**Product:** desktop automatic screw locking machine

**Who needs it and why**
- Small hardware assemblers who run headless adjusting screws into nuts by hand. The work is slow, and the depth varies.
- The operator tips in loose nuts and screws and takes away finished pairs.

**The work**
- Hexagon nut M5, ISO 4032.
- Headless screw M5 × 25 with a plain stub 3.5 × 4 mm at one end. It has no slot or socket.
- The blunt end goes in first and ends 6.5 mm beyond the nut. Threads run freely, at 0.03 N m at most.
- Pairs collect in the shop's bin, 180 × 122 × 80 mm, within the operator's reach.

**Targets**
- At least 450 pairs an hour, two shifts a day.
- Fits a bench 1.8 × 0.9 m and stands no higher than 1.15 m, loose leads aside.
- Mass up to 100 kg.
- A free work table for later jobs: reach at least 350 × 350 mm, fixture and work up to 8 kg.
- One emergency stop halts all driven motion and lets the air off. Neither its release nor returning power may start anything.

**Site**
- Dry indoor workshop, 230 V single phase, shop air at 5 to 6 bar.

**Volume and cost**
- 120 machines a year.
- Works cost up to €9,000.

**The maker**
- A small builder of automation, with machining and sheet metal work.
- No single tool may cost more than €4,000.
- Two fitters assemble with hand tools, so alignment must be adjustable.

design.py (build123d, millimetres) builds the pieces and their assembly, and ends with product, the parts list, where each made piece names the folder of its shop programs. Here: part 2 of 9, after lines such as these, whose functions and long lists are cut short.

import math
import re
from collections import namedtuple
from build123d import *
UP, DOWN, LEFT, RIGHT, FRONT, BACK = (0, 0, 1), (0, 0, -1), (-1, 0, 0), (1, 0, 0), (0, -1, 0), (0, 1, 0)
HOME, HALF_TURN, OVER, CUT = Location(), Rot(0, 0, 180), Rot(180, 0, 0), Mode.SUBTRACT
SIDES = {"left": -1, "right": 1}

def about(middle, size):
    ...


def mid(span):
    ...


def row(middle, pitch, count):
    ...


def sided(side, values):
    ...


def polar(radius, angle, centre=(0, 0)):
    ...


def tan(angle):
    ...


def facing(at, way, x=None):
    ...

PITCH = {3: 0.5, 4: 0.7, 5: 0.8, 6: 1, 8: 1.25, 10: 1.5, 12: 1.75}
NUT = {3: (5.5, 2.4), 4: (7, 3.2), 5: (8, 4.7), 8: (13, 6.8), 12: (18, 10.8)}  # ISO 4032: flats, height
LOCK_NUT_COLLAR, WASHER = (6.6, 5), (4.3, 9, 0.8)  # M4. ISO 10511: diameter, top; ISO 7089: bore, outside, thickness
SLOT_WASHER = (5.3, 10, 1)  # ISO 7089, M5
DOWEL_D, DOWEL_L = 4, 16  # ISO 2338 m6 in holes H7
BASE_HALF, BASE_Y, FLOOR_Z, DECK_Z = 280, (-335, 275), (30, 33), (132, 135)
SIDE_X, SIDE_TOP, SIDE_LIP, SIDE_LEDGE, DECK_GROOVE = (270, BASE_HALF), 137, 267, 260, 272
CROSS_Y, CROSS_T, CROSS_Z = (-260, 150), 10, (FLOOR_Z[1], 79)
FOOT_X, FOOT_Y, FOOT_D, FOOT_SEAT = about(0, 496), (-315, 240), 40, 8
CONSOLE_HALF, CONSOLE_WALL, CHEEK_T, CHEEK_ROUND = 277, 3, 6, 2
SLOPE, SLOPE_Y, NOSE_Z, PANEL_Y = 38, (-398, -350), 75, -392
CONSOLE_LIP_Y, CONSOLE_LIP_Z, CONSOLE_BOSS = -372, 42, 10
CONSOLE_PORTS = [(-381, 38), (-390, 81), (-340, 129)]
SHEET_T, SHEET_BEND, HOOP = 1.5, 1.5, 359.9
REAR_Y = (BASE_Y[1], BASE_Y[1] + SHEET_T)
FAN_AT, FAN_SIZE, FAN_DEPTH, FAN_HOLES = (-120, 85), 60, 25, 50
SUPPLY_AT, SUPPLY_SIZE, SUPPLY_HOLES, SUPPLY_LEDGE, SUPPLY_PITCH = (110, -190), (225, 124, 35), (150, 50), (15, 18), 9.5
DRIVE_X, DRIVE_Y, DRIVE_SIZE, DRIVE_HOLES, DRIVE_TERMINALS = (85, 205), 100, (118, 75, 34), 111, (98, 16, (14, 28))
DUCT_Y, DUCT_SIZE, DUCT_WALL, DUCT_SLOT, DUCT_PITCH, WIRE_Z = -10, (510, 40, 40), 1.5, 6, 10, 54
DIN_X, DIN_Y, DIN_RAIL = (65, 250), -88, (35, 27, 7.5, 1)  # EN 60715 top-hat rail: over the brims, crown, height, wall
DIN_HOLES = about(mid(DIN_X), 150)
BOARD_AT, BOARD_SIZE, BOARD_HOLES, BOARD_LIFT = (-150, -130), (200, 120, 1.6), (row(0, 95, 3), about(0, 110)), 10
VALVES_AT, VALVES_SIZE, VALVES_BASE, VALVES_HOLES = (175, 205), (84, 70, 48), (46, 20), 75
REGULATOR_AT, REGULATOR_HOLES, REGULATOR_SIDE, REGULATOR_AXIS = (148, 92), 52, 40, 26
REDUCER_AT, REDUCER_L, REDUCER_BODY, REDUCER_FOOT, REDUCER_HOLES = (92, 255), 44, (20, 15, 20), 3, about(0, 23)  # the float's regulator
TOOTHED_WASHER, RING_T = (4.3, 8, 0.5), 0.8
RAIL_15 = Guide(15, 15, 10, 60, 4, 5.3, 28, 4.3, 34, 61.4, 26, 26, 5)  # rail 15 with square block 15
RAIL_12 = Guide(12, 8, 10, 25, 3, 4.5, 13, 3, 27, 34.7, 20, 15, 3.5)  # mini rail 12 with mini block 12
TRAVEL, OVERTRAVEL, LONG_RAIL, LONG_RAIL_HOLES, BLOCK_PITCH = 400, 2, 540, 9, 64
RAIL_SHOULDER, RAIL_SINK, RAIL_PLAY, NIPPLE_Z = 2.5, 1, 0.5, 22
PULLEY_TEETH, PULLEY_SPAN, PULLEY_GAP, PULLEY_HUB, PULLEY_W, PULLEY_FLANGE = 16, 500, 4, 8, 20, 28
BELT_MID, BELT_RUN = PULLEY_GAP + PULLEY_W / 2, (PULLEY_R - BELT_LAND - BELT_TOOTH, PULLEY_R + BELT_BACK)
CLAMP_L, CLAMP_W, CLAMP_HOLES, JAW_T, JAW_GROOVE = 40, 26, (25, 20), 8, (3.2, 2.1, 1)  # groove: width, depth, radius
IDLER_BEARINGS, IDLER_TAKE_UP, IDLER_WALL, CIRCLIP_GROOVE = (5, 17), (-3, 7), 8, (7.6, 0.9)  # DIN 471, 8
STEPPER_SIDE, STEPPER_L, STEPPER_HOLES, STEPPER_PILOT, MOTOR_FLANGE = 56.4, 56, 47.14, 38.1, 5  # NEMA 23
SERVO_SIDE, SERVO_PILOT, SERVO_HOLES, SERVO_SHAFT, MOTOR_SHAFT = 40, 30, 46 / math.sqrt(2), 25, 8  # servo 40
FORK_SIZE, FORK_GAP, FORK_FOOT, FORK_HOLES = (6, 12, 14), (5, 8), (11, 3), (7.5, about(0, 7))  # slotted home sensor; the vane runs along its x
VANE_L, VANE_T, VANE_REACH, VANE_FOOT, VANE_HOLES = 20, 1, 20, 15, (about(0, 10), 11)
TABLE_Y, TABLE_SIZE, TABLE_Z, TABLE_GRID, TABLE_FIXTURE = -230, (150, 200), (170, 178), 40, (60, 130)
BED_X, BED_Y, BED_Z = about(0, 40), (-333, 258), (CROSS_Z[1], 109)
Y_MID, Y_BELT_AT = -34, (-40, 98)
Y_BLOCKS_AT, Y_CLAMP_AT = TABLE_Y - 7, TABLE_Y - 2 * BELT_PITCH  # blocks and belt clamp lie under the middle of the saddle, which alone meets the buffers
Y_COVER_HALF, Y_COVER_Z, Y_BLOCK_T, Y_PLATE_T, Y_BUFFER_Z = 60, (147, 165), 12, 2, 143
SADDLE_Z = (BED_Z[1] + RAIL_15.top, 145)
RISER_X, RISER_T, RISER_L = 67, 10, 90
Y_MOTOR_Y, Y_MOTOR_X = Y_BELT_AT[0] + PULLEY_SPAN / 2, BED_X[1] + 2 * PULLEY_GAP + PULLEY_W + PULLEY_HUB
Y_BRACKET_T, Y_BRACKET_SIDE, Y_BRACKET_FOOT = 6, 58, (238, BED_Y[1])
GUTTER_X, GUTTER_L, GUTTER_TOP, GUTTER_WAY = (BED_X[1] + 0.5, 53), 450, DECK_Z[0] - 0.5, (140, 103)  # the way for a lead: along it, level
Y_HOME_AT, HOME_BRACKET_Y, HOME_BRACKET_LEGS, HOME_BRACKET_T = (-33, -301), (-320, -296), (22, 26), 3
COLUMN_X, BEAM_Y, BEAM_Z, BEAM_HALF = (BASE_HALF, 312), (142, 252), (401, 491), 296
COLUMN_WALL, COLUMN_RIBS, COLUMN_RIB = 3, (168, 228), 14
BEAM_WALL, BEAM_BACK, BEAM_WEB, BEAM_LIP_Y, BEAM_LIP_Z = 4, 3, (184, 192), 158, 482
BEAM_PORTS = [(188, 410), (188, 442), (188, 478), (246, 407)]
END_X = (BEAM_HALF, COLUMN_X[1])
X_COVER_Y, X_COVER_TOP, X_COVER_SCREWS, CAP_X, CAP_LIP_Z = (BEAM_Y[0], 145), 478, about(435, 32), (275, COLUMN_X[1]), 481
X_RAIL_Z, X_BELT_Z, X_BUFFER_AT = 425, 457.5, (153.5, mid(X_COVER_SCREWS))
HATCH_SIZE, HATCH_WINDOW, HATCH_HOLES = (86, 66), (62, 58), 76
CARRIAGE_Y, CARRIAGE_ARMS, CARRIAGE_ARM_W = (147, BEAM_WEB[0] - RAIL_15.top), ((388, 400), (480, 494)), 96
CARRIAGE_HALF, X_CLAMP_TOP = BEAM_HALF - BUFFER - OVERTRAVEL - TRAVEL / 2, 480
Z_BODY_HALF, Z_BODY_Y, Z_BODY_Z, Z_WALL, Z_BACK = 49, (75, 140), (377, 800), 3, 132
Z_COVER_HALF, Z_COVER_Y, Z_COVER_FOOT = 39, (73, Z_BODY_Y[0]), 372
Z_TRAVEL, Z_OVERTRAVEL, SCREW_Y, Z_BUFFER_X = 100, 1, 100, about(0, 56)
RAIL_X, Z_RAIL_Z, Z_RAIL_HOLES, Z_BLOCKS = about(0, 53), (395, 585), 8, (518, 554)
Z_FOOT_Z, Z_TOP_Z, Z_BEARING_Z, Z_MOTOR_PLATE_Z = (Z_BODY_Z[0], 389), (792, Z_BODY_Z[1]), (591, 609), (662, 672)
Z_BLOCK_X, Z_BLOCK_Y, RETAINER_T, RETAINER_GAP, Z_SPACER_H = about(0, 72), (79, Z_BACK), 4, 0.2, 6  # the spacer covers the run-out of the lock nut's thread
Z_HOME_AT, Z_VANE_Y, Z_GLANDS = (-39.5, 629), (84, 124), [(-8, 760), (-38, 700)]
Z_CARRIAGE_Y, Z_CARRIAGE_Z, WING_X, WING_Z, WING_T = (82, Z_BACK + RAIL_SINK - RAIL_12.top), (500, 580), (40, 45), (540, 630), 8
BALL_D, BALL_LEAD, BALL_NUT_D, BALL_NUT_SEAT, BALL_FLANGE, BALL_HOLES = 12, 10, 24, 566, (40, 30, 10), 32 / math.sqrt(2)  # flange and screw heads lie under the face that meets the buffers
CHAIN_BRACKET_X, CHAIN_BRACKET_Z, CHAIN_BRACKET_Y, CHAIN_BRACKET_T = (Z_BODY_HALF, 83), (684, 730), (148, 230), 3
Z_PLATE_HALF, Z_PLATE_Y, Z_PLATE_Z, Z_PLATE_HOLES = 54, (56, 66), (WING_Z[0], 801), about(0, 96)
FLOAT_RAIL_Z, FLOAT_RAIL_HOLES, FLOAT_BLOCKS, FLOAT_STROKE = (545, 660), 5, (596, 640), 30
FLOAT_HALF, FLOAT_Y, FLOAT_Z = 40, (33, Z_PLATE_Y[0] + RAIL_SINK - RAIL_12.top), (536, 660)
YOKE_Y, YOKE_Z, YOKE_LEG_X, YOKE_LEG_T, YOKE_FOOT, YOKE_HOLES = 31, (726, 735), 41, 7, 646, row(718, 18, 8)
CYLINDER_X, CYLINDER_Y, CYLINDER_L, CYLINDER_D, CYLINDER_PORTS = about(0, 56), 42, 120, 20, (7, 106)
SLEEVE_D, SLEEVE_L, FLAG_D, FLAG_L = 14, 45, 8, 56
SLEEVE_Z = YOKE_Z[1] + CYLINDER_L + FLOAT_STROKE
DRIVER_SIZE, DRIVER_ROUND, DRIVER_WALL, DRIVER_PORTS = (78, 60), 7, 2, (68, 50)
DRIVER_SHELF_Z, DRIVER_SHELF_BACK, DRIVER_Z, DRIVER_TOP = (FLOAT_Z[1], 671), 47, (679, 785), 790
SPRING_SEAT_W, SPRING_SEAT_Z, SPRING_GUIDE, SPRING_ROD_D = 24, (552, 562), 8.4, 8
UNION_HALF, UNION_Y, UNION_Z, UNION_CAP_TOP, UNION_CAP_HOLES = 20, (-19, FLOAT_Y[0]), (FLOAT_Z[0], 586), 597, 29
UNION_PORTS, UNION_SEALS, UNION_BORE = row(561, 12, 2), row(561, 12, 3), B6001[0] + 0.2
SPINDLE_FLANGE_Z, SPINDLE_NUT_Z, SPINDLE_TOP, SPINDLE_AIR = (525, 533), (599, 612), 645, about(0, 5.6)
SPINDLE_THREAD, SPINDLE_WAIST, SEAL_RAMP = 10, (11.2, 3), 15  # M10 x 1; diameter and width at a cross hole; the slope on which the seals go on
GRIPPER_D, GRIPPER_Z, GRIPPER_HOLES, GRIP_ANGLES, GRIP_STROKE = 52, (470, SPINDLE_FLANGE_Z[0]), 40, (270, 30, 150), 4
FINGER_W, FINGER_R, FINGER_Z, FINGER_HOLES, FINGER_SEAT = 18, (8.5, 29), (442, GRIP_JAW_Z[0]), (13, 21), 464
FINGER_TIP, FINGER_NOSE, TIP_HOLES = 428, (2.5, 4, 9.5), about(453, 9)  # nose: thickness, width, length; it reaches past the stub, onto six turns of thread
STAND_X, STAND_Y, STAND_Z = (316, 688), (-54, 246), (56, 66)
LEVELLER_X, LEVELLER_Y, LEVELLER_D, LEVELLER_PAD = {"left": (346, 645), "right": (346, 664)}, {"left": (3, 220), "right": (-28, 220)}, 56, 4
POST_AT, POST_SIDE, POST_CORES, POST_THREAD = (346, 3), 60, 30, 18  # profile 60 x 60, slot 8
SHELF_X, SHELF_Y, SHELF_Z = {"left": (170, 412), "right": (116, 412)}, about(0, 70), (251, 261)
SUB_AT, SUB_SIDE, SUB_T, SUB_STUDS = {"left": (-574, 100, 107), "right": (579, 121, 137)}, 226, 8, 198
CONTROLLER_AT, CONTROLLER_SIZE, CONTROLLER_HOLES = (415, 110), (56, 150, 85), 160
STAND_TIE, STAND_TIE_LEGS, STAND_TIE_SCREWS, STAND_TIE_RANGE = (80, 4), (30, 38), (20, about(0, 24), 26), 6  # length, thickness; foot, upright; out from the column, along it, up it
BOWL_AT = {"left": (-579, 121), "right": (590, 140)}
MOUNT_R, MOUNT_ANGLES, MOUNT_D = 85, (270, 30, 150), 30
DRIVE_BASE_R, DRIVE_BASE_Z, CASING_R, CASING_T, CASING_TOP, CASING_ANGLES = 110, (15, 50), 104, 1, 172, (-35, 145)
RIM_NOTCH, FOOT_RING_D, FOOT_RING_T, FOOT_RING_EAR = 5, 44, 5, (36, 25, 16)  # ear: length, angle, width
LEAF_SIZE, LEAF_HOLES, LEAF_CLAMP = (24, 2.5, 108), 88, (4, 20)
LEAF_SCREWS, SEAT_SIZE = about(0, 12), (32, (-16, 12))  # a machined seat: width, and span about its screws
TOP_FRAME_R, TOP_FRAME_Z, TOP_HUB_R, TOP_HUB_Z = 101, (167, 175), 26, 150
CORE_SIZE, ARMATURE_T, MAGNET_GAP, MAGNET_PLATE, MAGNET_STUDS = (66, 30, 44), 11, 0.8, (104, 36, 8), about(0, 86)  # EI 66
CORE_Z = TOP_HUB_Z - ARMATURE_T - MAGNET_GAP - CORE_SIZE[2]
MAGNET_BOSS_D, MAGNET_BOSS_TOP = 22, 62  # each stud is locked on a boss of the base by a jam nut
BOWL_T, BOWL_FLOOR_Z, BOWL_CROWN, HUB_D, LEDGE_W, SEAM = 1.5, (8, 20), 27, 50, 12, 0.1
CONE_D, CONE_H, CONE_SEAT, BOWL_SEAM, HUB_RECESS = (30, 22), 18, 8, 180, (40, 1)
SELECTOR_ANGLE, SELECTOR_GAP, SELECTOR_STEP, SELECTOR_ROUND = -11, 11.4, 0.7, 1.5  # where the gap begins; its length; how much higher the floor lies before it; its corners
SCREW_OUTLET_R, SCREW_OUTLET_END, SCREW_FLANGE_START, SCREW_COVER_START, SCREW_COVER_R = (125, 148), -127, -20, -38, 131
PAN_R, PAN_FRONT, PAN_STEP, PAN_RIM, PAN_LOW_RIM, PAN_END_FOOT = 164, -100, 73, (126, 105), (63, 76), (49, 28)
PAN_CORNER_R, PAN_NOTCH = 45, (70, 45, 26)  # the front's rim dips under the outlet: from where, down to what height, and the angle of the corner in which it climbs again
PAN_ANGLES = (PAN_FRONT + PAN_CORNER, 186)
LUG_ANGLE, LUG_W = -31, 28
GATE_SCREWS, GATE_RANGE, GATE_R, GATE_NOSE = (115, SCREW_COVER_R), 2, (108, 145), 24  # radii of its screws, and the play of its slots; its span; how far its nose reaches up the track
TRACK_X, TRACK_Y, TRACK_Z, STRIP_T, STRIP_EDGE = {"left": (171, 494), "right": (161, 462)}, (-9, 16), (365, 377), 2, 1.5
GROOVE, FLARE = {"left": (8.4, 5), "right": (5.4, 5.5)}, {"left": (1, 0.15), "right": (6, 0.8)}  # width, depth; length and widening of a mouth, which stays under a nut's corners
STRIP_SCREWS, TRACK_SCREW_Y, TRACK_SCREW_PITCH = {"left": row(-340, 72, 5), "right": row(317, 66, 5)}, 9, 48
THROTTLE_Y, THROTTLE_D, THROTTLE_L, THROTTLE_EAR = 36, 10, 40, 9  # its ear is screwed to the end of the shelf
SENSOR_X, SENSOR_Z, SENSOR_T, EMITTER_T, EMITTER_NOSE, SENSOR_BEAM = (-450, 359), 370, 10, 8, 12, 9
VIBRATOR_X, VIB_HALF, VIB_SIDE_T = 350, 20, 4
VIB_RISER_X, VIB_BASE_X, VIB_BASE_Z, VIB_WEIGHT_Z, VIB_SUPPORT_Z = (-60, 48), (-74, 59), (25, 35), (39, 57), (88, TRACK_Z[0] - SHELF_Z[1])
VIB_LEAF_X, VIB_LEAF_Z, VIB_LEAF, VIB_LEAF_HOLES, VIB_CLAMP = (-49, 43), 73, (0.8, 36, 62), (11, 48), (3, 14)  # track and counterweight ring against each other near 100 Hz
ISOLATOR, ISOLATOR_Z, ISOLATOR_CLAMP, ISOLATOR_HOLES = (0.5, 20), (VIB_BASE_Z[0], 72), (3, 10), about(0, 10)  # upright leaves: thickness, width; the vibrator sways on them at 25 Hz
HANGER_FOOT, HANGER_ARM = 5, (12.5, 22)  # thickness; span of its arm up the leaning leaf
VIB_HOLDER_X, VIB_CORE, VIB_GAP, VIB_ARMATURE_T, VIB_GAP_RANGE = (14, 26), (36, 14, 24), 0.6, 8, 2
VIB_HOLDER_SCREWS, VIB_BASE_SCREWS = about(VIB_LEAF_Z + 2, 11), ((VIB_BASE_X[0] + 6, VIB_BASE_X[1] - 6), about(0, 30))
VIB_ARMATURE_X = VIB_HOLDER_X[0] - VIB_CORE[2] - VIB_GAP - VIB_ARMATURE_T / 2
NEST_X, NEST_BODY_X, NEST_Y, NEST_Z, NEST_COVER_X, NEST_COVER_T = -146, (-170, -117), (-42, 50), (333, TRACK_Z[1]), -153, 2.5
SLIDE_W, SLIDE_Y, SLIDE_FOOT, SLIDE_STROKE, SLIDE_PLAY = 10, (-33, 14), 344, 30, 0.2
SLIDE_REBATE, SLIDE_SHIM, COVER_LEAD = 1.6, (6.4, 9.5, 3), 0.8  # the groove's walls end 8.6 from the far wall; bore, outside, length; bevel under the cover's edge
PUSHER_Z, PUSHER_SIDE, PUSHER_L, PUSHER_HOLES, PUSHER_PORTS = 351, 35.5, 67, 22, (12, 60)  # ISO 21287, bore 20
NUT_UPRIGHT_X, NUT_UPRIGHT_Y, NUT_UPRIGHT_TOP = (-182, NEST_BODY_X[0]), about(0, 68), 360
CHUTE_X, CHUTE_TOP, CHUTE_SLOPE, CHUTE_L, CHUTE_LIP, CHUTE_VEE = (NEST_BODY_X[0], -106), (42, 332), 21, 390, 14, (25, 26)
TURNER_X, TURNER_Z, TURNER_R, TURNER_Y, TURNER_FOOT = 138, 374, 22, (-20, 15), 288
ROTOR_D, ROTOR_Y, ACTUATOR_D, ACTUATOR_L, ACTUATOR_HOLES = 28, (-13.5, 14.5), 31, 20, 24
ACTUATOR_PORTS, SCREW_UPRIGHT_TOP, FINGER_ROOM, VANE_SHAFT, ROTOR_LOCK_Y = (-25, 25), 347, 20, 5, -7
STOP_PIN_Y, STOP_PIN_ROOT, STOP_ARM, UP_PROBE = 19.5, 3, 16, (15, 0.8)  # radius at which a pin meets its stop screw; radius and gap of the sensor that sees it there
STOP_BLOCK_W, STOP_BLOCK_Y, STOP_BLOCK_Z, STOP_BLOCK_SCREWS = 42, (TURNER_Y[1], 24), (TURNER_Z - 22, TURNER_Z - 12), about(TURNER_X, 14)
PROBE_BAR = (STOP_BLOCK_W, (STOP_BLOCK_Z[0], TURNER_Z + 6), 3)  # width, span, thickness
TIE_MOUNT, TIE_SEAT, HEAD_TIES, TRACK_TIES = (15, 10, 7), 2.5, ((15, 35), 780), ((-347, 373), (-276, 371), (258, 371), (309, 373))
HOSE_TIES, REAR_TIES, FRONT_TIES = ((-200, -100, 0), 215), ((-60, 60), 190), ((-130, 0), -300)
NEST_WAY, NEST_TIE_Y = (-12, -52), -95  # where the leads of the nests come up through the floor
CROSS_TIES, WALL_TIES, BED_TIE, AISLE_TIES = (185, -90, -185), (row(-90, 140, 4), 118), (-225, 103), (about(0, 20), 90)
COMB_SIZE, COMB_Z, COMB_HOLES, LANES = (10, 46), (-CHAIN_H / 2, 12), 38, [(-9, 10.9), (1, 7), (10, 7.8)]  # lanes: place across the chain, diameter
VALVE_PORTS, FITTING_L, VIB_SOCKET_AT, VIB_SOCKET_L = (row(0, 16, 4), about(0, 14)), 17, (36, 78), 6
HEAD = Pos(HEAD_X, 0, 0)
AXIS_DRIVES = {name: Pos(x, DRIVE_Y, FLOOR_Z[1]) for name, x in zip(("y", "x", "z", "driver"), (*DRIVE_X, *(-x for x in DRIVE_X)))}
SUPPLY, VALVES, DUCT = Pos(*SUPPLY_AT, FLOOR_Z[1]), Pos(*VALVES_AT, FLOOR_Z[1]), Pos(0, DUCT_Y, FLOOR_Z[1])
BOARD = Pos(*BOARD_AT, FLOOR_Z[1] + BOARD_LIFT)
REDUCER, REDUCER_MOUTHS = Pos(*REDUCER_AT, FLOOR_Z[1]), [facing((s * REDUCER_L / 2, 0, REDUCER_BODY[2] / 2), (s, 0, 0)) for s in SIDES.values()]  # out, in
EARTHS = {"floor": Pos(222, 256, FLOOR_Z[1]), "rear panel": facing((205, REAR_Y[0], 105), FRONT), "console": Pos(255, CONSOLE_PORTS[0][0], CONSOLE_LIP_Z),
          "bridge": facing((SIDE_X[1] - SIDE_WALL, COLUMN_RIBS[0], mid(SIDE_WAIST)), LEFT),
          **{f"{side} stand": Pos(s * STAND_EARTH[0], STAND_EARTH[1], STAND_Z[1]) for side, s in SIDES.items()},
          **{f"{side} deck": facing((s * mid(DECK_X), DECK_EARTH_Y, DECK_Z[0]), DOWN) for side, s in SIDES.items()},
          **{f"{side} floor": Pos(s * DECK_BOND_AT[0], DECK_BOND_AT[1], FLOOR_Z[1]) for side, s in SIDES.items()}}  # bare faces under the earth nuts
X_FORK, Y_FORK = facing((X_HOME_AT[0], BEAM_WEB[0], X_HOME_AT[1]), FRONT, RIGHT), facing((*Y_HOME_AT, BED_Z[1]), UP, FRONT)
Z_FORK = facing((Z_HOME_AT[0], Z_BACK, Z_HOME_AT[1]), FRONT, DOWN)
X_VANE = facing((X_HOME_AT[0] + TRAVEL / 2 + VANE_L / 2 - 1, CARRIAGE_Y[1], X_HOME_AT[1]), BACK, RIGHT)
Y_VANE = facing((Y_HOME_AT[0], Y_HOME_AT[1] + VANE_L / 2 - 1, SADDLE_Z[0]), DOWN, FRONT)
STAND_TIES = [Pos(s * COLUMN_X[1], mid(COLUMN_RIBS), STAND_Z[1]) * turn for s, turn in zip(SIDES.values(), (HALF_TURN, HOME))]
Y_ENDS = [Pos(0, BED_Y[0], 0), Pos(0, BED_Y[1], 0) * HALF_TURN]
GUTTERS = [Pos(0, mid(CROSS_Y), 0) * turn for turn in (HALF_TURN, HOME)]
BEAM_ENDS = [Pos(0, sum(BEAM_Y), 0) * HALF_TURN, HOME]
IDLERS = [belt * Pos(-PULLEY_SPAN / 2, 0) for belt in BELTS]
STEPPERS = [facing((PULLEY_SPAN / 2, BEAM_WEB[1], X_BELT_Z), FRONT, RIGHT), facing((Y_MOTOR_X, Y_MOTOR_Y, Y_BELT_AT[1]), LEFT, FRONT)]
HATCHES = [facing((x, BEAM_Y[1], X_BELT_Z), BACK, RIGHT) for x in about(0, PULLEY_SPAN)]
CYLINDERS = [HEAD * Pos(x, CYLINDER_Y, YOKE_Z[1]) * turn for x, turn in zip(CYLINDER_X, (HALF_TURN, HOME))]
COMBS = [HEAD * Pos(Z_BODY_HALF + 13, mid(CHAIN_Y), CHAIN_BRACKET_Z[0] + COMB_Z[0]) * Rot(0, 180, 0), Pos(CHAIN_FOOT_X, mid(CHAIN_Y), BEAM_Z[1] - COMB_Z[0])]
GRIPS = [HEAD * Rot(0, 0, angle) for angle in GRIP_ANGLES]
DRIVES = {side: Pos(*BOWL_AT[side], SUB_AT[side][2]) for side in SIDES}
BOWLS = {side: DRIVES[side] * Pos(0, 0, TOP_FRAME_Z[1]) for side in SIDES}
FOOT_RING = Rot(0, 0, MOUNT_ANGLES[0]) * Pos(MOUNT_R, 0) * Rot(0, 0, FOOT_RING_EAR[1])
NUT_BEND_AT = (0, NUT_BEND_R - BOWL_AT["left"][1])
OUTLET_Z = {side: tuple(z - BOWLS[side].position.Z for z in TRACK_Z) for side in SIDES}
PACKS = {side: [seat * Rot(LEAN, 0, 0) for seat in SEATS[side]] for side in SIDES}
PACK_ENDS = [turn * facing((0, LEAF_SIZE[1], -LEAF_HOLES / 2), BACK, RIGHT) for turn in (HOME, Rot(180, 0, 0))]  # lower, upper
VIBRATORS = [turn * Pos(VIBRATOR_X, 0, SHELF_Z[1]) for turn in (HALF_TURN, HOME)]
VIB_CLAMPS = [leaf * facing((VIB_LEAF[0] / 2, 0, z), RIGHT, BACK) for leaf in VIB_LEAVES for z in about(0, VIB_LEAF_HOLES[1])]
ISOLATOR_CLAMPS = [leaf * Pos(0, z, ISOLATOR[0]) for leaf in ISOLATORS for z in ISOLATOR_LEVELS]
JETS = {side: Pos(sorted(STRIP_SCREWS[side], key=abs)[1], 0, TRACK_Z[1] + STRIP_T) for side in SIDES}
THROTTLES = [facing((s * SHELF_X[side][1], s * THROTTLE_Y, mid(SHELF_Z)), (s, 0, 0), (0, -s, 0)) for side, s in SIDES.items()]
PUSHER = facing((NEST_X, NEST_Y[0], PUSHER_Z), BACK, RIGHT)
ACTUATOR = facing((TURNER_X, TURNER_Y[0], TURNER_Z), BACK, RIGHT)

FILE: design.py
RAMP_R, RAMP_FOOT = BOWL_AT["right"][1], OUTLET_Z["right"][1] - GROOVE["right"][1] + SELECTOR_STEP
PAN_BEND = Pos(*polar(PAN_R - PAN_CORNER_R, PAN_ANGLES[0])) * Rot(0, 0, PAN_FRONT)
CHUTE = Pos(0, *CHUTE_TOP) * Rot(CHUTE_SLOPE, 0, 0)
CHUTE_FLANKS = [math.degrees(math.atan((CHUTE_VEE[1] - CHUTE_LIP) / run)) for run in (CHUTE_VEE[0], CHUTE_X[1] - CHUTE_X[0] - CHUTE_VEE[0])]
LINERS = [CHUTE * Pos(CHUTE_X[0] + CHUTE_VEE[0], -CHUTE_L / 2, -CHUTE_VEE[1]) * turn * Rot(0, -angle, 0) * Pos(0, 0, SHEET_T) for turn, angle in zip((HALF_TURN, HOME), CHUTE_FLANKS)]
VIB_SOCKET = facing((VIB_SOCKET_AT[0], VIB_HALF + VIB_SIDE_T, VIB_SOCKET_AT[1]), BACK)
Y_FITTINGS = [HEAD * Pos(7, 55, 983) * Rot(-15, 15, 0), HEAD * Pos(17, 72, 968) * Rot(-8, 8, 0)]
FLOW_CONTROLS = [at * facing((CYLINDER_D / 2, 0, z), RIGHT, BACK) for at in CYLINDERS for z in CYLINDER_PORTS]
SLIDE_CONTROLS = [PUSHER * facing((-PUSHER_SIDE / 2, 0, -z), LEFT, UP) for z in PUSHER_PORTS]
ELBOW_MOUTH = facing((0, 21, 8.5), BACK)
Y_MOUTHS = [facing((0, 0, 17), UP), *(facing((x, 0, -17), DOWN) for x in about(0, 10))]
ELBOWS = [facing((UNION_HALF, y, z), RIGHT, BACK) for y, z in zip((5.5, -5.5), UNION_PORTS)]
FITTINGS = [ACTUATOR * Rot(0, 0, angle) * facing((ACTUATOR_D / 2, 0, -ACTUATOR_L / 2), RIGHT) for angle in ACTUATOR_PORTS]


# ---- Screw patterns. Each stands once: the pieces take their holes from it, and the assembly its screws.
# seats: under each head, z pointing out of the work; units: where the pattern is used; sink: depth of the counterbore.
# All screws of the axes, the head and the feeders are set with medium thread lock; the short ones come with a patch of it.
PATCHED = ("Button screw M3x6", "Button screw M3x8", "Button screw M4x8", "Button screw M4x12", "Cap screw M3x6", "Cap screw M3x8", "Cap screw M4x8", "Cap screw M4x12", "Cap screw M5x16")
Pattern = namedtuple("Pattern", "piece seats units sink", defaults=([HOME], 0))


def grid(way, xs, ys, zs):
    xs, ys, zs = [v if isinstance(v, (list, tuple)) else [v] for v in (xs, ys, zs)]
    return [facing((x, y, z), way) for x in xs for y in ys for z in zs]


def each(middles, size):
    return [v for middle in middles for v in about(middle, size)]


PATTERNS = {
    "floor to rails": Pattern("Button screw M4x12", grid(DOWN, about(0, sum(SIDE_X)), row(mid(BASE_Y), 190, 4), FLOOR_Z[0])),
    "floor to cross bars": Pattern("Button screw M4x12", grid(DOWN, about(0, 220), 0, FLOOR_Z[0]), [Pos(0, y, 0) for y in CROSS_Y]),
    "floor to console": Pattern("Button screw M4x12", grid(DOWN, row(0, 170, 3), CONSOLE_PORTS[0][0], FLOOR_Z[0])),
    "cross bars": Pattern("Cap screw M5x16", grid(LEFT, 5.5 - BASE_HALF, 0, (46, 68)) + grid(RIGHT, BASE_HALF - 5.5, 0, (46, 68)), [Pos(0, y, 0) for y in CROSS_Y], 5.5),
    "feet": Pattern("Cap screw M5x20", grid(DOWN, FOOT_X, FOOT_Y, FLOOR_Z[0] - FOOT_SEAT)),
    "foot nuts": Pattern("Nut M5", grid(UP, FOOT_X, FOOT_Y, FLOOR_Z[1])),
    "cheeks": Pattern("Countersunk screw M3x12", [facing((s * (BASE_HALF if z < NOSE_Z else CONSOLE_HALF + CHEEK_T), y, z), (s, 0, 0)) for s in (-1, 1) for y, z in CONSOLE_PORTS]),
    "rear panel": Pattern("Button screw M4x12", grid(BACK, about(0, sum(SIDE_X)), REAR_Y[1], (55, 115))),
    "fan": Pattern("Button screw M4x8", grid(BACK, about(FAN_AT[0], FAN_HOLES), REAR_Y[1], about(FAN_AT[1], FAN_HOLES))),
    "regulator": Pattern("Button screw M4x8", grid(FRONT, about(REGULATOR_AT[0], REGULATOR_HOLES), REAR_Y[0], REGULATOR_AT[1])),
    "supply": Pattern("Button screw M4x8", grid(DOWN, *map(about, SUPPLY_AT, SUPPLY_HOLES), FLOOR_Z[0])),
    "drives": Pattern("Cap screw M3x8", grid(UP, about(0, DRIVE_HOLES), 0, 4), list(AXIS_DRIVES.values())),
    "duct": Pattern("Button screw M3x6", grid(UP, row(0, 150, 4), 0, DUCT_WALL), [DUCT]),
    "din rail": Pattern("Button screw M4x8", grid(DOWN, DIN_HOLES, DIN_Y, FLOOR_Z[0])),
    "din rail nuts": Pattern("Nut M4", grid(UP, DIN_HOLES, DIN_Y, FLOOR_Z[1] + DIN_RAIL[3])),
    "floor earth": Pattern("Earth stud M4x16", [EARTHS["floor"] * facing((0, 0, FLOOR_Z[0] - FLOOR_Z[1]), DOWN)]),
    "rear panel earth": Pattern("Earth stud M4x16", [EARTHS["rear panel"] * facing((0, 0, -SHEET_T), DOWN)]),
    "console earth": Pattern("Earth stud M4x25", [EARTHS["console"] * facing((0, 0, FLOOR_Z[0] - CONSOLE_LIP_Z), DOWN)]),
    "bridge earth": Pattern("Stud M4x25", [EARTHS["bridge"] * Pos(0, 0, 12)]),
    "valves": Pattern("Button screw M4x12", grid(DOWN, about(VALVES_AT[0], VALVES_HOLES), VALVES_AT[1], FLOOR_Z[0])),
    "float regulator": Pattern("Button screw M3x6", grid(UP, 0, REDUCER_HOLES, REDUCER_FOOT), [REDUCER]),
    "standoffs": Pattern("Button screw M3x8", grid(DOWN, *BOARD_HOLES, FLOOR_Z[0]), [Pos(*BOARD_AT)]),
    "board": Pattern("Button screw M3x6", grid(UP, *BOARD_HOLES, BOARD_SIZE[2]), [BOARD]),
    "bed": Pattern("Cap screw M5x35", grid(UP, about(0, 27), 0, BED_Z[1] - 5.5), [Pos(0, y, 0) for y in CROSS_Y], 5.5 + RAIL_SHOULDER),
    "gutters": Pattern("Button screw M3x6", grid(UP, mid(GUTTER_X), about(0, CROSS_Y[1] - CROSS_Y[0]), CROSS_Z[1] + SHEET_T), GUTTERS),
    "y rail": Pattern("Cap screw M4x16", grid(UP, 0, row(Y_MID, RAIL_15.pitch, LONG_RAIL_HOLES), BED_Z[1] + RAIL_15.height - RAIL_15.sink)),
    "y bracket": Pattern("Cap screw M4x40", grid(RIGHT, Y_MOTOR_X - 4.5, about(mid(Y_BRACKET_FOOT), 9), BED_Z[0] + 8), sink=4.5),
    "y motor": Pattern("Cap screw M4x12", [STEPPERS[1] * s for s in grid(DOWN, about(0, STEPPER_HOLES), about(0, STEPPER_HOLES), -MOTOR_FLANGE)]),
    "y idler": Pattern("Cap screw M5x16", [IDLERS[1] * facing((0, 0, -IDLER_WALL - SLOT_WASHER[2]), DOWN)]),
    "pulleys": Pattern("Set screw M4x5", grid(BACK, 0, 8.5, PULLEY_GAP + PULLEY_HUB / 2), STEPPERS),
    "saddle": Pattern("Cap screw M4x8", grid(UP, about(0, RAIL_15.across), each(about(Y_BLOCKS_AT, BLOCK_PITCH), RAIL_15.along), SADDLE_Z[1] - 4.2), sink=4.2),
    "y clamp": Pattern("Cap screw M3x40", grid(UP, about(BED_X[1] + BELT_MID, CLAMP_HOLES[1]), about(Y_CLAMP_AT, CLAMP_HOLES[0]), SADDLE_Z[1] - 3.2), sink=3.2),
    "risers": Pattern("Cap screw M4x12", grid(DOWN, 0, about(0, 36), SADDLE_Z[0] + 4.2), [Pos(x, TABLE_Y, 0) for x in (-RISER_X, RISER_X)], 4.2),
    "table": Pattern("Cap screw M4x12", grid(UP, 0, about(0, 60), TABLE_Z[1] - 4.2), [Pos(x, TABLE_Y, 0) for x in (-RISER_X, RISER_X)], 4.2),
    "y end blocks": Pattern("Cap screw M4x40", grid(UP, about(0, 26), Y_BLOCK_T / 2, BED_Z[1] + 31), Y_ENDS, 25),
    "y end plates": Pattern("Button screw M4x8", grid(FRONT, about(0, 94), -Y_PLATE_T, Y_BUFFER_Z), Y_ENDS),
    "y cover": Pattern("Button screw M3x8", grid(LEFT, -Y_COVER_HALF, Y_BLOCK_T / 2, 154) + grid(RIGHT, Y_COVER_HALF, Y_BLOCK_T / 2, 154), Y_ENDS),
    "columns": Pattern("Cap screw M6x25", grid(RIGHT, -SIDE_X[0], COLUMN_RIBS, (52, 116)) + grid(LEFT, SIDE_X[0], COLUMN_RIBS, (52, 116))),
    "beam ends": Pattern("Cap screw M4x25", [facing((s * (END_X[1] - 4.5), y, z), (s, 0, 0)) for s in (-1, 1) for y, z in BEAM_PORTS], sink=4.5),
    "beam to columns": Pattern("Cap screw M6x70", grid(UP, about(0, sum(END_X)), COLUMN_RIBS, BEAM_Z[1] - 35), sink=35),
    "x rail": Pattern("Cap screw M4x16", grid(FRONT, row(0, RAIL_15.pitch, LONG_RAIL_HOLES), BEAM_WEB[0] - RAIL_15.height + RAIL_15.sink, X_RAIL_Z)),
    "x motor": Pattern("Cap screw M4x12", [STEPPERS[0] * s for s in grid(DOWN, about(0, STEPPER_HOLES), about(0, STEPPER_HOLES), -MOTOR_FLANGE)]),
    "x idler": Pattern("Cap screw M5x16", [IDLERS[0] * facing((0, 0, -IDLER_WALL - SLOT_WASHER[2]), DOWN)]),
    "x carriage": Pattern("Cap screw M4x8", grid(FRONT, each(about(0, BLOCK_PITCH), RAIL_15.along), CARRIAGE_Y[0] + 5.2, about(X_RAIL_Z, RAIL_15.across)), [HEAD], 5.2),
    "x clamp": Pattern("Cap screw M4x12", grid(FRONT, about(0, 10), CARRIAGE_Y[0] + 4.5, X_CLAMP_TOP - 4.5), [HEAD], 4.5),
    "x jaw": Pattern("Cap screw M3x16", grid(UP, about(0, CLAMP_HOLES[0]), about(BEAM_WEB[0] - BELT_MID, CLAMP_HOLES[1]), X_CLAMP_TOP - 3.2), [HEAD]),
    "x cover": Pattern("Button screw M4x12", grid(FRONT, about(0, sum(END_X)), X_COVER_Y[0], X_COVER_SCREWS)),
    "beam caps": Pattern("Button screw M3x8", grid(UP, mid(END_X), about(mid(BEAM_Y), 88), BEAM_Z[1] + SHEET_T), BEAM_ENDS),
    "hatches": Pattern("Button screw M3x6", grid(UP, about(0, HATCH_HOLES), 0, SHEET_T), HATCHES),
    "head comb": Pattern("Cap screw M3x25", [HEAD.inverse() * COMBS[0] * s for s in grid(UP, 0, about(0, COMB_HOLES), COMB_Z[1])], [HEAD]),
    "foot comb": Pattern("Cap screw M3x25", [COMBS[1] * s for s in grid(UP, 0, about(0, COMB_HOLES), COMB_Z[1])]),
    "z body": Pattern("Cap screw M5x16", grid(FRONT, about(0, 78), Z_BACK + 5.2, [mid(arm) for arm in CARRIAGE_ARMS]), [HEAD], 5.2),
    "z rails": Pattern("Cap screw M3x10", grid(FRONT, RAIL_X, Z_BACK + RAIL_SINK - RAIL_12.height + RAIL_12.sink, row(mid(Z_RAIL_Z), RAIL_12.pitch, Z_RAIL_HOLES)), [HEAD]),
    "z carriage": Pattern("Cap screw M3x40", grid(FRONT, each(RAIL_X, RAIL_12.across), Z_CARRIAGE_Y[0] + 1, each(Z_BLOCKS, RAIL_12.along)), [HEAD], 1),
    "ball nut": Pattern("Cap screw M4x16", grid(UP, about(0, BALL_HOLES), about(SCREW_Y, BALL_HOLES), BALL_NUT_SEAT + BALL_FLANGE[2]), [HEAD]),
    **{name: Pattern("Cap screw M4x12", grid(BACK, about(0, 56), Z_BODY_Y[1] - 4.2, mid(z)), [HEAD], 4.2) for name, z in (("z foot", Z_FOOT_Z), ("z bearing block", Z_BEARING_Z), ("z motor plate", Z_MOTOR_PLATE_Z))},
    "z top": Pattern("Cap screw M3x16", grid(BACK, about(0, 56), Z_BODY_Y[1], mid(Z_TOP_Z)), [HEAD]),
    "retainer": Pattern("Cap screw M3x10", grid(UP, about(0, 30), about(SCREW_Y, 28), Z_BEARING_Z[1] + RETAINER_T), [HEAD]),
    "z motor": Pattern("Cap screw M4x12", grid(UP, about(0, SERVO_HOLES), about(SCREW_Y, SERVO_HOLES), Z_MOTOR_PLATE_Z[1] + MOTOR_FLANGE), [HEAD]),

    "z cover": Pattern("Button screw M3x8", grid(FRONT, about(0, 60), Z_COVER_Y[0], (mid(Z_FOOT_Z), mid(Z_TOP_Z))), [HEAD]),
    "chain bracket": Pattern("Button screw M4x8", grid(RIGHT, Z_BODY_HALF + CHAIN_BRACKET_T, mid((Z_BACK, Z_BODY_Y[1])), about(mid(CHAIN_BRACKET_Z) + 5, 20)), [HEAD]),
    "z plate": Pattern("Cap screw M4x12", grid(FRONT, Z_PLATE_HOLES, Z_PLATE_Y[0] + 4.5, row(587, 35, 3)), [HEAD], 4.5),
    "float rails": Pattern("Cap screw M3x10", grid(FRONT, RAIL_X, Z_PLATE_Y[0] + RAIL_SINK - RAIL_12.height + RAIL_12.sink, row(mid(FLOAT_RAIL_Z), RAIL_12.pitch, FLOAT_RAIL_HOLES)), [HEAD]),
    "float plate": Pattern("Cap screw M3x8", grid(FRONT, each(RAIL_X, RAIL_12.across), FLOAT_Y[0] + 6, each(FLOAT_BLOCKS, RAIL_12.along)), [HEAD], 6),
    "yoke": Pattern("Cap screw M4x12", grid(FRONT, Z_PLATE_HOLES, Z_PLATE_Y[0] - YOKE_LEG_T + 4, YOKE_HOLES[:4]), [HEAD], 4),
    "spring seat": Pattern("Cap screw M3x16", grid(BACK, about(0, 16), Z_PLATE_Y[1] - 3.2, mid(SPRING_SEAT_Z)), [HEAD], 3.2),
    "union": Pattern("Cap screw M4x16", grid(BACK, about(0, 26), FLOAT_Y[1] - 4.5, about(mid(UNION_Z) - 3, 26)), [HEAD], 4.5),
    "union cap": Pattern("Cap screw M3x16", grid(UP, about(0, UNION_CAP_HOLES), about(0, UNION_CAP_HOLES), UNION_CAP_TOP - 3.2), [HEAD], 3.2),
    "spindle lock": Pattern("Set screw M4x5", grid(BACK, 0, SPINDLE_THREAD / 2 + 5, mid(SPINDLE_NUT_Z)), [HEAD]),
    "sleeve locks": Pattern("Set screw M4x4", grid(BACK, 0, SLEEVE_D / 2, 8), [HEAD * Pos(x, CYLINDER_Y, SLEEVE_Z) for x in CYLINDER_X]),
    "gripper": Pattern("Cap screw M4x12", [Pos(*polar(GRIPPER_HOLES / 2, angle + 60), SPINDLE_FLANGE_Z[1] - 4.2) for angle in GRIP_ANGLES], [HEAD], 4.2),
    "fingers": Pattern("Cap screw M3x10", grid(DOWN, FINGER_HOLES, 0, FINGER_SEAT), GRIPS, FINGER_SEAT - FINGER_Z[0]),
    "finger tips": Pattern("Button screw M3x25", grid(RIGHT, FINGER_R[1], 0, TIP_HOLES), GRIPS),
    "driver shelf": Pattern("Cap screw M4x16", grid(UP, about(0, 18), mid(FLOAT_Y), DRIVER_SHELF_Z[1] - 4.5), [HEAD], 4.5),
    "driver motor": Pattern("Cap screw M4x12", grid(UP, about(0, SERVO_HOLES), about(0, SERVO_HOLES), DRIVER_Z[0] + MOTOR_FLANGE), [HEAD]),
    "driver foot": Pattern("Cap screw M3x25", grid(DOWN, *map(about, (0, 0), DRIVER_PORTS), DRIVER_SHELF_Z[0] + 3.2), [HEAD], 3.2),
    "driver lid": Pattern("Countersunk screw M3x12", grid(UP, *map(about, (0, 0), DRIVER_PORTS), DRIVER_TOP), [HEAD]),
    "magnet studs": Pattern("Stud M8x70", grid(UP, MAGNET_STUDS, 0, 106), list(DRIVES.values())),
    "magnet jam nuts": Pattern("Nut M8", grid(UP, MAGNET_STUDS, 0, MAGNET_BOSS_TOP), list(DRIVES.values())),
    "magnet seat nuts": Pattern("Nut M8", grid(DOWN, MAGNET_STUDS, 0, CORE_Z - MAGNET_PLATE[2]), list(DRIVES.values())),
    "magnet nuts": Pattern("Nut M8", grid(UP, MAGNET_STUDS, 0, CORE_Z), list(DRIVES.values())),
    "bowl armature": Pattern("Cap screw M5x16", grid(DOWN, about(0, 34), 0, TOP_HUB_Z - ARMATURE_T + 5.5), list(DRIVES.values()), 5.5),
    "mounts": Pattern("Cap screw M6x12", [facing((*polar(MOUNT_R, angle), -SUB_T + 2), DOWN) for angle in MOUNT_ANGLES], list(DRIVES.values()), 2),
    "foot ring": Pattern("Cap screw M6x12", [FOOT_RING * Pos(FOOT_RING_EAR[0], 0, FOOT_RING_T)], list(DRIVES.values())),
    "bowl": Pattern("Cap screw M10x45", grid(UP, 0, 0, TOP_FRAME_Z[1] + BOWL_FLOOR_Z[1] + CONE_SEAT), list(DRIVES.values())),
    "left outlet": Pattern("Cap screw M3x6", [Pos(*at, OUTLET_Z["left"][1] + STRIP_T) for at in [*(polar(126, angle, NUT_BEND_AT) for angle in row(228, 28, 4)), (68, NUT_BEND_AT[1] - 126)]], [BOWLS["left"]]),
    "right outlet": Pattern("Cap screw M3x6", [Pos(*at, OUTLET_Z["right"][1] + STRIP_T) for at in [*(polar(SCREW_COVER_R, angle) for angle in (-51, -79)), *((x, -SCREW_COVER_R) for x in (-42, -107))]], [BOWLS["right"]]),
    "gate": Pattern("Cap screw M3x6", [Pos(*polar(r, LUG_ANGLE), OUTLET_Z["right"][1] + STRIP_T) for r in GATE_SCREWS], [BOWLS["right"]]),
    "vibrator base": Pattern("Cap screw M5x45", grid(UP, *VIB_BASE_SCREWS, VIB_BASE_Z[1]), VIBRATORS),
    "vibrator nuts": Pattern("Nut M5", grid(UP, *VIB_BASE_SCREWS, 0), VIBRATORS),
    "vibrator riser": Pattern("Cap screw M4x20", grid(DOWN, (-48, 38), 0, SHELF_Z[0] - SHELF_Z[1]), VIBRATORS),
    "isolators": Pattern("Cap screw M3x10", [at * Pos(x, 0, ISOLATOR_CLAMP[0]) for at in ISOLATOR_CLAMPS for x in ISOLATOR_HOLES], VIBRATORS),
    "hangers": Pattern("Cap screw M4x16", [at * Pos(x, 0, VIB_CLAMP[0] + HANGER_FOOT) for at in VIB_CLAMPS[::2] for x in about(0, VIB_LEAF_HOLES[0])], VIBRATORS),
    "track leaves": Pattern("Cap screw M4x12", [at * Pos(x, 0, VIB_CLAMP[0]) for at in VIB_CLAMPS[1::2] for x in about(0, VIB_LEAF_HOLES[0])], VIBRATORS),
    "track armature": Pattern("Cap screw M4x20", grid(UP, VIB_ARMATURE_X, about(0, 24), VIB_SUPPORT_Z[1] - 4.5), VIBRATORS, 4.5),
    "side plates": Pattern("Button screw M4x12", [s for way in (FRONT, BACK) for s in grid(way, row(-10, 30, 3), way[1] * (VIB_HALF + VIB_SIDE_T), mid(VIB_WEIGHT_Z))], VIBRATORS),
    "magnet holder": Pattern("Button screw M4x12", [s for way in (FRONT, BACK) for s in grid(way, mid(VIB_HOLDER_X), way[1] * (VIB_HALF + VIB_SIDE_T + WASHER[2]), VIB_HOLDER_SCREWS)], VIBRATORS),
    "jets": Pattern("Cap screw M3x10", grid(UP, 0, TRACK_SCREW_Y, SHEET_T), list(JETS.values())),
    "throttles": Pattern("Cap screw M3x16", [Pos(THROTTLE_EAR, 0, THROTTLE_D)], THROTTLES),
    "sensors": Pattern("Cap screw M3x16", grid(BACK, 0, TRACK_Y[1] + SENSOR_T, SENSOR_Z), [Pos(x, 0, 0) for x in SENSOR_X]),
    "emitters": Pattern("Cap screw M3x12", grid(FRONT, 0, TRACK_Y[0] - EMITTER_T, SENSOR_Z - 1.5), [Pos(x, 0, 0) for x in SENSOR_X]),
    "nut upright": Pattern("Cap screw M5x20", grid(DOWN, mid(NUT_UPRIGHT_X), about(0, 44), SHELF_Z[0])),
    "nest": Pattern("Cap screw M5x20", grid(LEFT, NUT_UPRIGHT_X[0] - SLOT_WASHER[2], about(0, 40), NUT_UPRIGHT_TOP - 12)),
    "nest cover": Pattern("Countersunk screw M3x12", grid(UP, NEST_BODY_X[1] - 5, row(6, 33, 3), NEST_Z[1] + NEST_COVER_T)),
    "pusher": Pattern("Cap screw M4x70", [PUSHER * s for s in grid(DOWN, about(0, PUSHER_HOLES), about(0, PUSHER_HOLES), 4.5 - PUSHER_L)]),
    "slide stud": Pattern("Stud M6x20", grid(BACK, NEST_X, SLIDE_Y[0] + 10 - SLIDE_SHIM[2] / 2, PUSHER_Z)),
    "chute": Pattern("Button screw M4x8", grid(RIGHT, CHUTE_X[0] + SHEET_T, row(-47, 27, 3), -5), [CHUTE]),
    "screw upright": Pattern("Cap screw M5x20", grid(DOWN, about(TURNER_X, 26), mid((SHELF_Y[0], TURNER_Y[0])), SHELF_Z[0])),
    "turner": Pattern("Cap screw M5x20", grid(FRONT, TURNER_X, SHELF_Y[0] + 5.5, (299, 335)), sink=5.5),
    "actuator": Pattern("Cap screw M3x20", [ACTUATOR * facing((*polar(ACTUATOR_HOLES / 2, angle), 5 - ACTUATOR_L), DOWN) for angle in row(0, 120, 3)]),
    "head ties": Pattern("Button screw M3x8", [facing((x, Z_BODY_Y[1] + TIE_SEAT, HEAD_TIES[1]), BACK, RIGHT) for x in HEAD_TIES[0]], [HEAD]),
    "track ties": Pattern("Button screw M3x8", [facing((x, TRACK_Y[1] + TIE_SEAT, z), BACK, UP) for x, z in TRACK_TIES]),
    "shelf ties": Pattern("Button screw M3x8", [facing((s * 298, SHELF_Y[1] + TIE_SEAT, mid(SHELF_Z)), BACK, RIGHT) for s in SIDES.values()]),
    **{name: Pattern("Button screw M3x6", [facing((x, y, FLOOR_Z[1] + TIE_SEAT), UP, across) for x in xs]) for name, (xs, y), across in (
        ("hose ties", HOSE_TIES, BACK), ("rear ties", REAR_TIES, BACK), ("front ties", FRONT_TIES, BACK), ("aisle ties", AISLE_TIES, RIGHT), ("nest ties", (NEST_WAY[:1], NEST_TIE_Y), RIGHT))},
    "cross ties": Pattern("Button screw M3x8", [Pos(x, 0, CROSS_Z[1] + TIE_SEAT) for x in CROSS_TIES], [Pos(0, CROSS_Y[1], 0)]),
    "right wall ties": Pattern("Button screw M3x8", [facing((SIDE_X[0] - TIE_SEAT, y, WALL_TIES[1]), LEFT, UP) for y in WALL_TIES[0]]),
    "left wall ties": Pattern("Button screw M3x8", [facing((TIE_SEAT - SIDE_X[0], y, WALL_TIES[1]), RIGHT, UP) for y in WALL_TIES[0][2:]]),
    "bed ties": Pattern("Button screw M3x8", [facing((BED_X[0] - TIE_SEAT, *BED_TIE), LEFT, UP)]),
    **{f"{name} home": Pattern(f"Button screw M3x{length}", [fork * s for s in grid(UP, *FORK_HOLES, FORK_FOOT[1])], [unit])
       for name, fork, unit, length in (("x", X_FORK, HOME, 8), ("y", Y_FORK, HOME, 6), ("z", Z_FORK, HEAD, 8))},
    "x vane": Pattern("Button screw M3x6", [X_VANE * s for s in grid(UP, *VANE_HOLES, VANE_T)], [HEAD]),
    "y vane": Pattern("Button screw M3x6", [Y_VANE * s for s in grid(UP, *VANE_HOLES, VANE_T)]),
    "z vane": Pattern("Button screw M3x6", grid(RIGHT, VANE_T - WING_X[0], Z_VANE_Y[0] + 8, [WING_Z[1] - VANE_L / 2 + u for u in VANE_HOLES[0]]), [HEAD]),
    "home bracket": Pattern("Button screw M4x12", grid(LEFT, BED_X[0] - HOME_BRACKET_T, about(mid(HOME_BRACKET_Y), 12), BED_Z[1] - HOME_BRACKET_LEGS[1] + 6)),
    "rotor": Pattern("Set screw M3x10", grid(UP, TURNER_X, ROTOR_LOCK_Y, TURNER_Z + 12)),
    "sensor bar": Pattern("Cap screw M3x20", grid(BACK, STOP_BLOCK_SCREWS, STOP_BLOCK_Y[1] + PROBE_BAR[2], mid(STOP_BLOCK_Z))),
    "turner stops": Pattern("Hex screw M3x25", grid(DOWN, (TURNER_X + STOP_ARM, TURNER_X - STOP_ARM), STOP_PIN_Y, TURNER_Z - DOWEL_D / 2 - 25)),
    "turner stop nuts": Pattern("Nut M3", grid(DOWN, (TURNER_X + STOP_ARM, TURNER_X - STOP_ARM), STOP_PIN_Y, STOP_BLOCK_Z[0])),
    "tie to column": Pattern("Cap screw M5x16", grid(RIGHT, STAND_TIE[1] + SLOT_WASHER[2], [y - mid(COLUMN_RIBS) for y in COLUMN_RIBS], STAND_TIE_SCREWS[2]), STAND_TIES),
    "tie to stand": Pattern("Cap screw M5x16", grid(UP, *STAND_TIE_SCREWS[:2], STAND_TIE[1] + SLOT_WASHER[2]), STAND_TIES),
}
for side, stud in (("left", 70), ("right", 100)):
    studs = [about(v, SUB_STUDS) for v in SUB_AT[side][:2]]
    cores = about(SIDES[side] * POST_AT[0], POST_CORES), about(POST_AT[1], POST_CORES)
    PATTERNS |= {
        f"{side} leveller nuts": Pattern("Nut M12", grid(DOWN, sided(side, LEVELLER_X[side]), LEVELLER_Y[side], STAND_Z[0])),
        f"{side} post foot": Pattern("Countersunk screw M8x25", grid(DOWN, *cores, STAND_Z[0])),
        f"{side} post head": Pattern("Countersunk screw M8x25", grid(UP, *cores, SHELF_Z[1])),
        f"{side} controller": Pattern("Button screw M4x8", grid(UP, SIDES[side] * CONTROLLER_AT[0], about(CONTROLLER_AT[1], CONTROLLER_HOLES), STAND_Z[1] + 2)),
        f"{side} stand earth": Pattern("Earth stud M4x20", [EARTHS[f"{side} stand"] * facing((0, 0, STAND_Z[0] - STAND_Z[1]), DOWN)]),
        f"{side} deck earth": Pattern("Earth stud M4x16", [EARTHS[f"{side} deck"] * facing((0, 0, DECK_Z[0] - DECK_Z[1]), DOWN)]),
        f"{side} floor earth": Pattern("Earth stud M4x16", [EARTHS[f"{side} floor"] * facing((0, 0, FLOOR_Z[0] - FLOOR_Z[1]), DOWN)]),
        f"{side} studs": Pattern(f"Stud M8x{stud}", grid(UP, *studs, STAND_Z[0] + stud)),
        f"{side} stud nuts": Pattern("Nut M8", grid(UP, *studs, (STAND_Z[1], SUB_AT[side][2] - SUB_T - NUT[8][1]))),
        f"{side} plate nuts": Pattern("Nut M8", grid(UP, *studs, SUB_AT[side][2])),
        f"{side} packs": Pattern("Cap screw M6x25", [pack * end * Pos(x, 0, LEAF_CLAMP[0]) for end in PACK_ENDS for pack in PACKS[side] for x in LEAF_SCREWS], [DRIVES[side]]),
        f"{side} track": Pattern("Cap screw M4x16", grid(UP, about(SIDES[side] * VIBRATOR_X, TRACK_SCREW_PITCH), TRACK_SCREW_Y, TRACK_Z[1] - 4.5), sink=4.5),
        f"{side} strip": Pattern("Cap screw M3x8", grid(UP, [x for x in STRIP_SCREWS[side] if x != JETS[side].position.X], TRACK_SCREW_Y, TRACK_Z[1] + STRIP_T)),
        f"{side} casing": Pattern("Button screw M4x8", [Rot(0, 0, -SIDES[side] * angle) * facing((CASING_R, 0, DRIVE_BASE_Z[1] + 6), RIGHT) for angle in CASING_ANGLES], [DRIVES[side]]),
    }
for name, face in EARTHS.items():  # one nut bonds the stud; the rings lie under the second
    PATTERNS |= {f"{name} earth nut": Pattern("Nut M4", [face * Pos(0, 0, TOOTHED_WASHER[2])]),
                 f"{name} ring nut": Pattern("Locking nut M4", [face * Pos(0, 0, TOOTHED_WASHER[2] + NUT[4][1] + RING_T * {"floor": 4, "console": 2}.get(name, 1))])}
TIES = [name for name in PATTERNS if name.endswith(" ties")]
FLOOR_TIES = ("hose ties", "rear ties", "front ties", "aisle ties", "nest ties")

# Dowels, each at its parting face; z points to the side that it is driven in from
COLUMN_DOWELS = grid(RIGHT, -BASE_HALF, COLUMN_RIBS, 70) + grid(LEFT, BASE_HALF, COLUMN_RIBS, 70)
Z_BODY_DOWELS = grid(FRONT, 0, Z_BODY_Y[1], [mid(arm) for arm in CARRIAGE_ARMS])
Z_BEARING_DOWELS, Z_MOTOR_DOWELS = (grid(BACK, about(0, 32), Z_BACK, mid(zs)) for zs in (Z_BEARING_Z, Z_MOTOR_PLATE_Z))
BLOCK_NIPPLES = [facing((s * RAIL_15.block_l / 2, 0, NIPPLE_Z), (s, 0, 0)) for s in SIDES.values()]
NUT_NIPPLE, GREASE_WAY = facing((0, BALL_FLANGE[1] / 2, BALL_FLANGE[2] / 2), BACK), 18


# ---- Features. Each works on the part that is being built.
def block(xs, ys, zs, mode=Mode.ADD):
    with Locations((mid(xs), mid(ys), mid(zs))):
        Box(*(abs(b - a) for a, b in (xs, ys, zs)), mode=mode)


def boss(d, span, seats=(HOME,), mode=Mode.ADD):
    """A round of diameter d along the z of each seat."""
    with Locations(*(seat * Pos(0, 0, mid(span)) for seat in seats)):
        Cylinder(d / 2, abs(span[1] - span[0]), mode=mode)


def bore(d, span, seats=(HOME,)):
    boss(d, span, seats, CUT)


def blind(d, depth, seats):
    """Drilled holes that end in the drill's point; the z of each seat points out of the work."""
    bore(d, (-depth, 0), seats)
    with Locations(*(seat * Pos(0, 0, -depth) for seat in seats)):
        Cone(0, d / 2, d / 2 * tan(31), align=(Align.CENTER, Align.CENTER, Align.MAX), mode=CUT)


def outline(corners):
    """A sketch through corners (u, v) or (u, v, radius)."""
    turning = sum(a[0] * b[1] - a[1] * b[0] for a, b in zip(corners, [*corners[1:], corners[0]]))
    with BuildSketch() as sketch:
        Polygon(*(c[:2] for c in (corners if turning > 0 else corners[::-1])), align=None)
        for u, v, radius in (c for c in corners if len(c) == 3):
            fillet(sketch.vertices().sort_by_distance((u, v, 0))[0], radius)
    return sketch.sketch


def oblong(us, vs, radius=0):
    return outline([(u, v, radius) if radius else (u, v) for u, v in ((us[0], vs[0]), (us[1], vs[0]), (us[1], vs[1]), (us[0], vs[1]))])


def slot(a, b, width):
    with BuildSketch() as sketch:
        with Locations((mid((a[0], b[0])), mid((a[1], b[1])))):
            SlotCenterToCenter(math.dist(a, b), width, rotation=math.degrees(math.atan2(b[1] - a[1], b[0] - a[0])))
    return sketch.sketch


def hexagon(flats):
    with BuildSketch() as sketch:
        RegularPolygon(flats / 2, 6, major_radius=False)
    return sketch.sketch


def sector(radii, angles, centre=(0, 0)):
    with BuildSketch() as sketch:
        with BuildLine():
            for radius in radii:
                CenterArc(centre, radius, angles[0], angles[1] - angles[0])
            for angle in angles:
                Line(*(polar(radius, angle, centre) for radius in radii))
        make_face()
    return sketch.sketch


def hoop(radius, thickness, seam):
    """The section of a rolled shell, with the root gap of its butt weld at the angle seam."""
    return sector((radius - thickness, radius), (seam, seam + HOOP))


def pad(sketch, axis, span, mode=Mode.ADD, at=HOME):
    """Extrudes a sketch over a span of the axis. Its u, v are y, z along "x"; x, z along "y"; x, y along "z"."""
    plane = {"x": Plane.YZ.offset(min(span)), "y": Plane.XZ.offset(-max(span)), "z": Plane.XY.offset(min(span))}[axis]
    place = at * plane.location
    extrude(place * sketch, amount=abs(span[1] - span[0]), dir=Plane(place).z_dir, mode=mode)


def turn(corners, mode=Mode.ADD):
    """Revolves corners (radius, z) about z."""
    revolve(Plane.XZ * outline(corners), Axis.Z, mode=mode)


def groove_at(z, d, width):
    """Turns a shaft down to d, from z upward."""
    turn([(d / 2, z), (d, z), (d, z + width), (d / 2, z + width)], CUT)


def stud(d, length):
    """A threaded end below z = 0, with its chamfer and its relief."""
    core, relief, tip = round(d / 2 - 0.8 * PITCH[d], 1), 2 * PITCH[d], round(0.7 * PITCH[d], 1)
    turn([(0, 0), (core, 0), (core, -relief), (d / 2, -relief), (d / 2, tip - length), (d / 2 - tip, -length), (0, -length)])
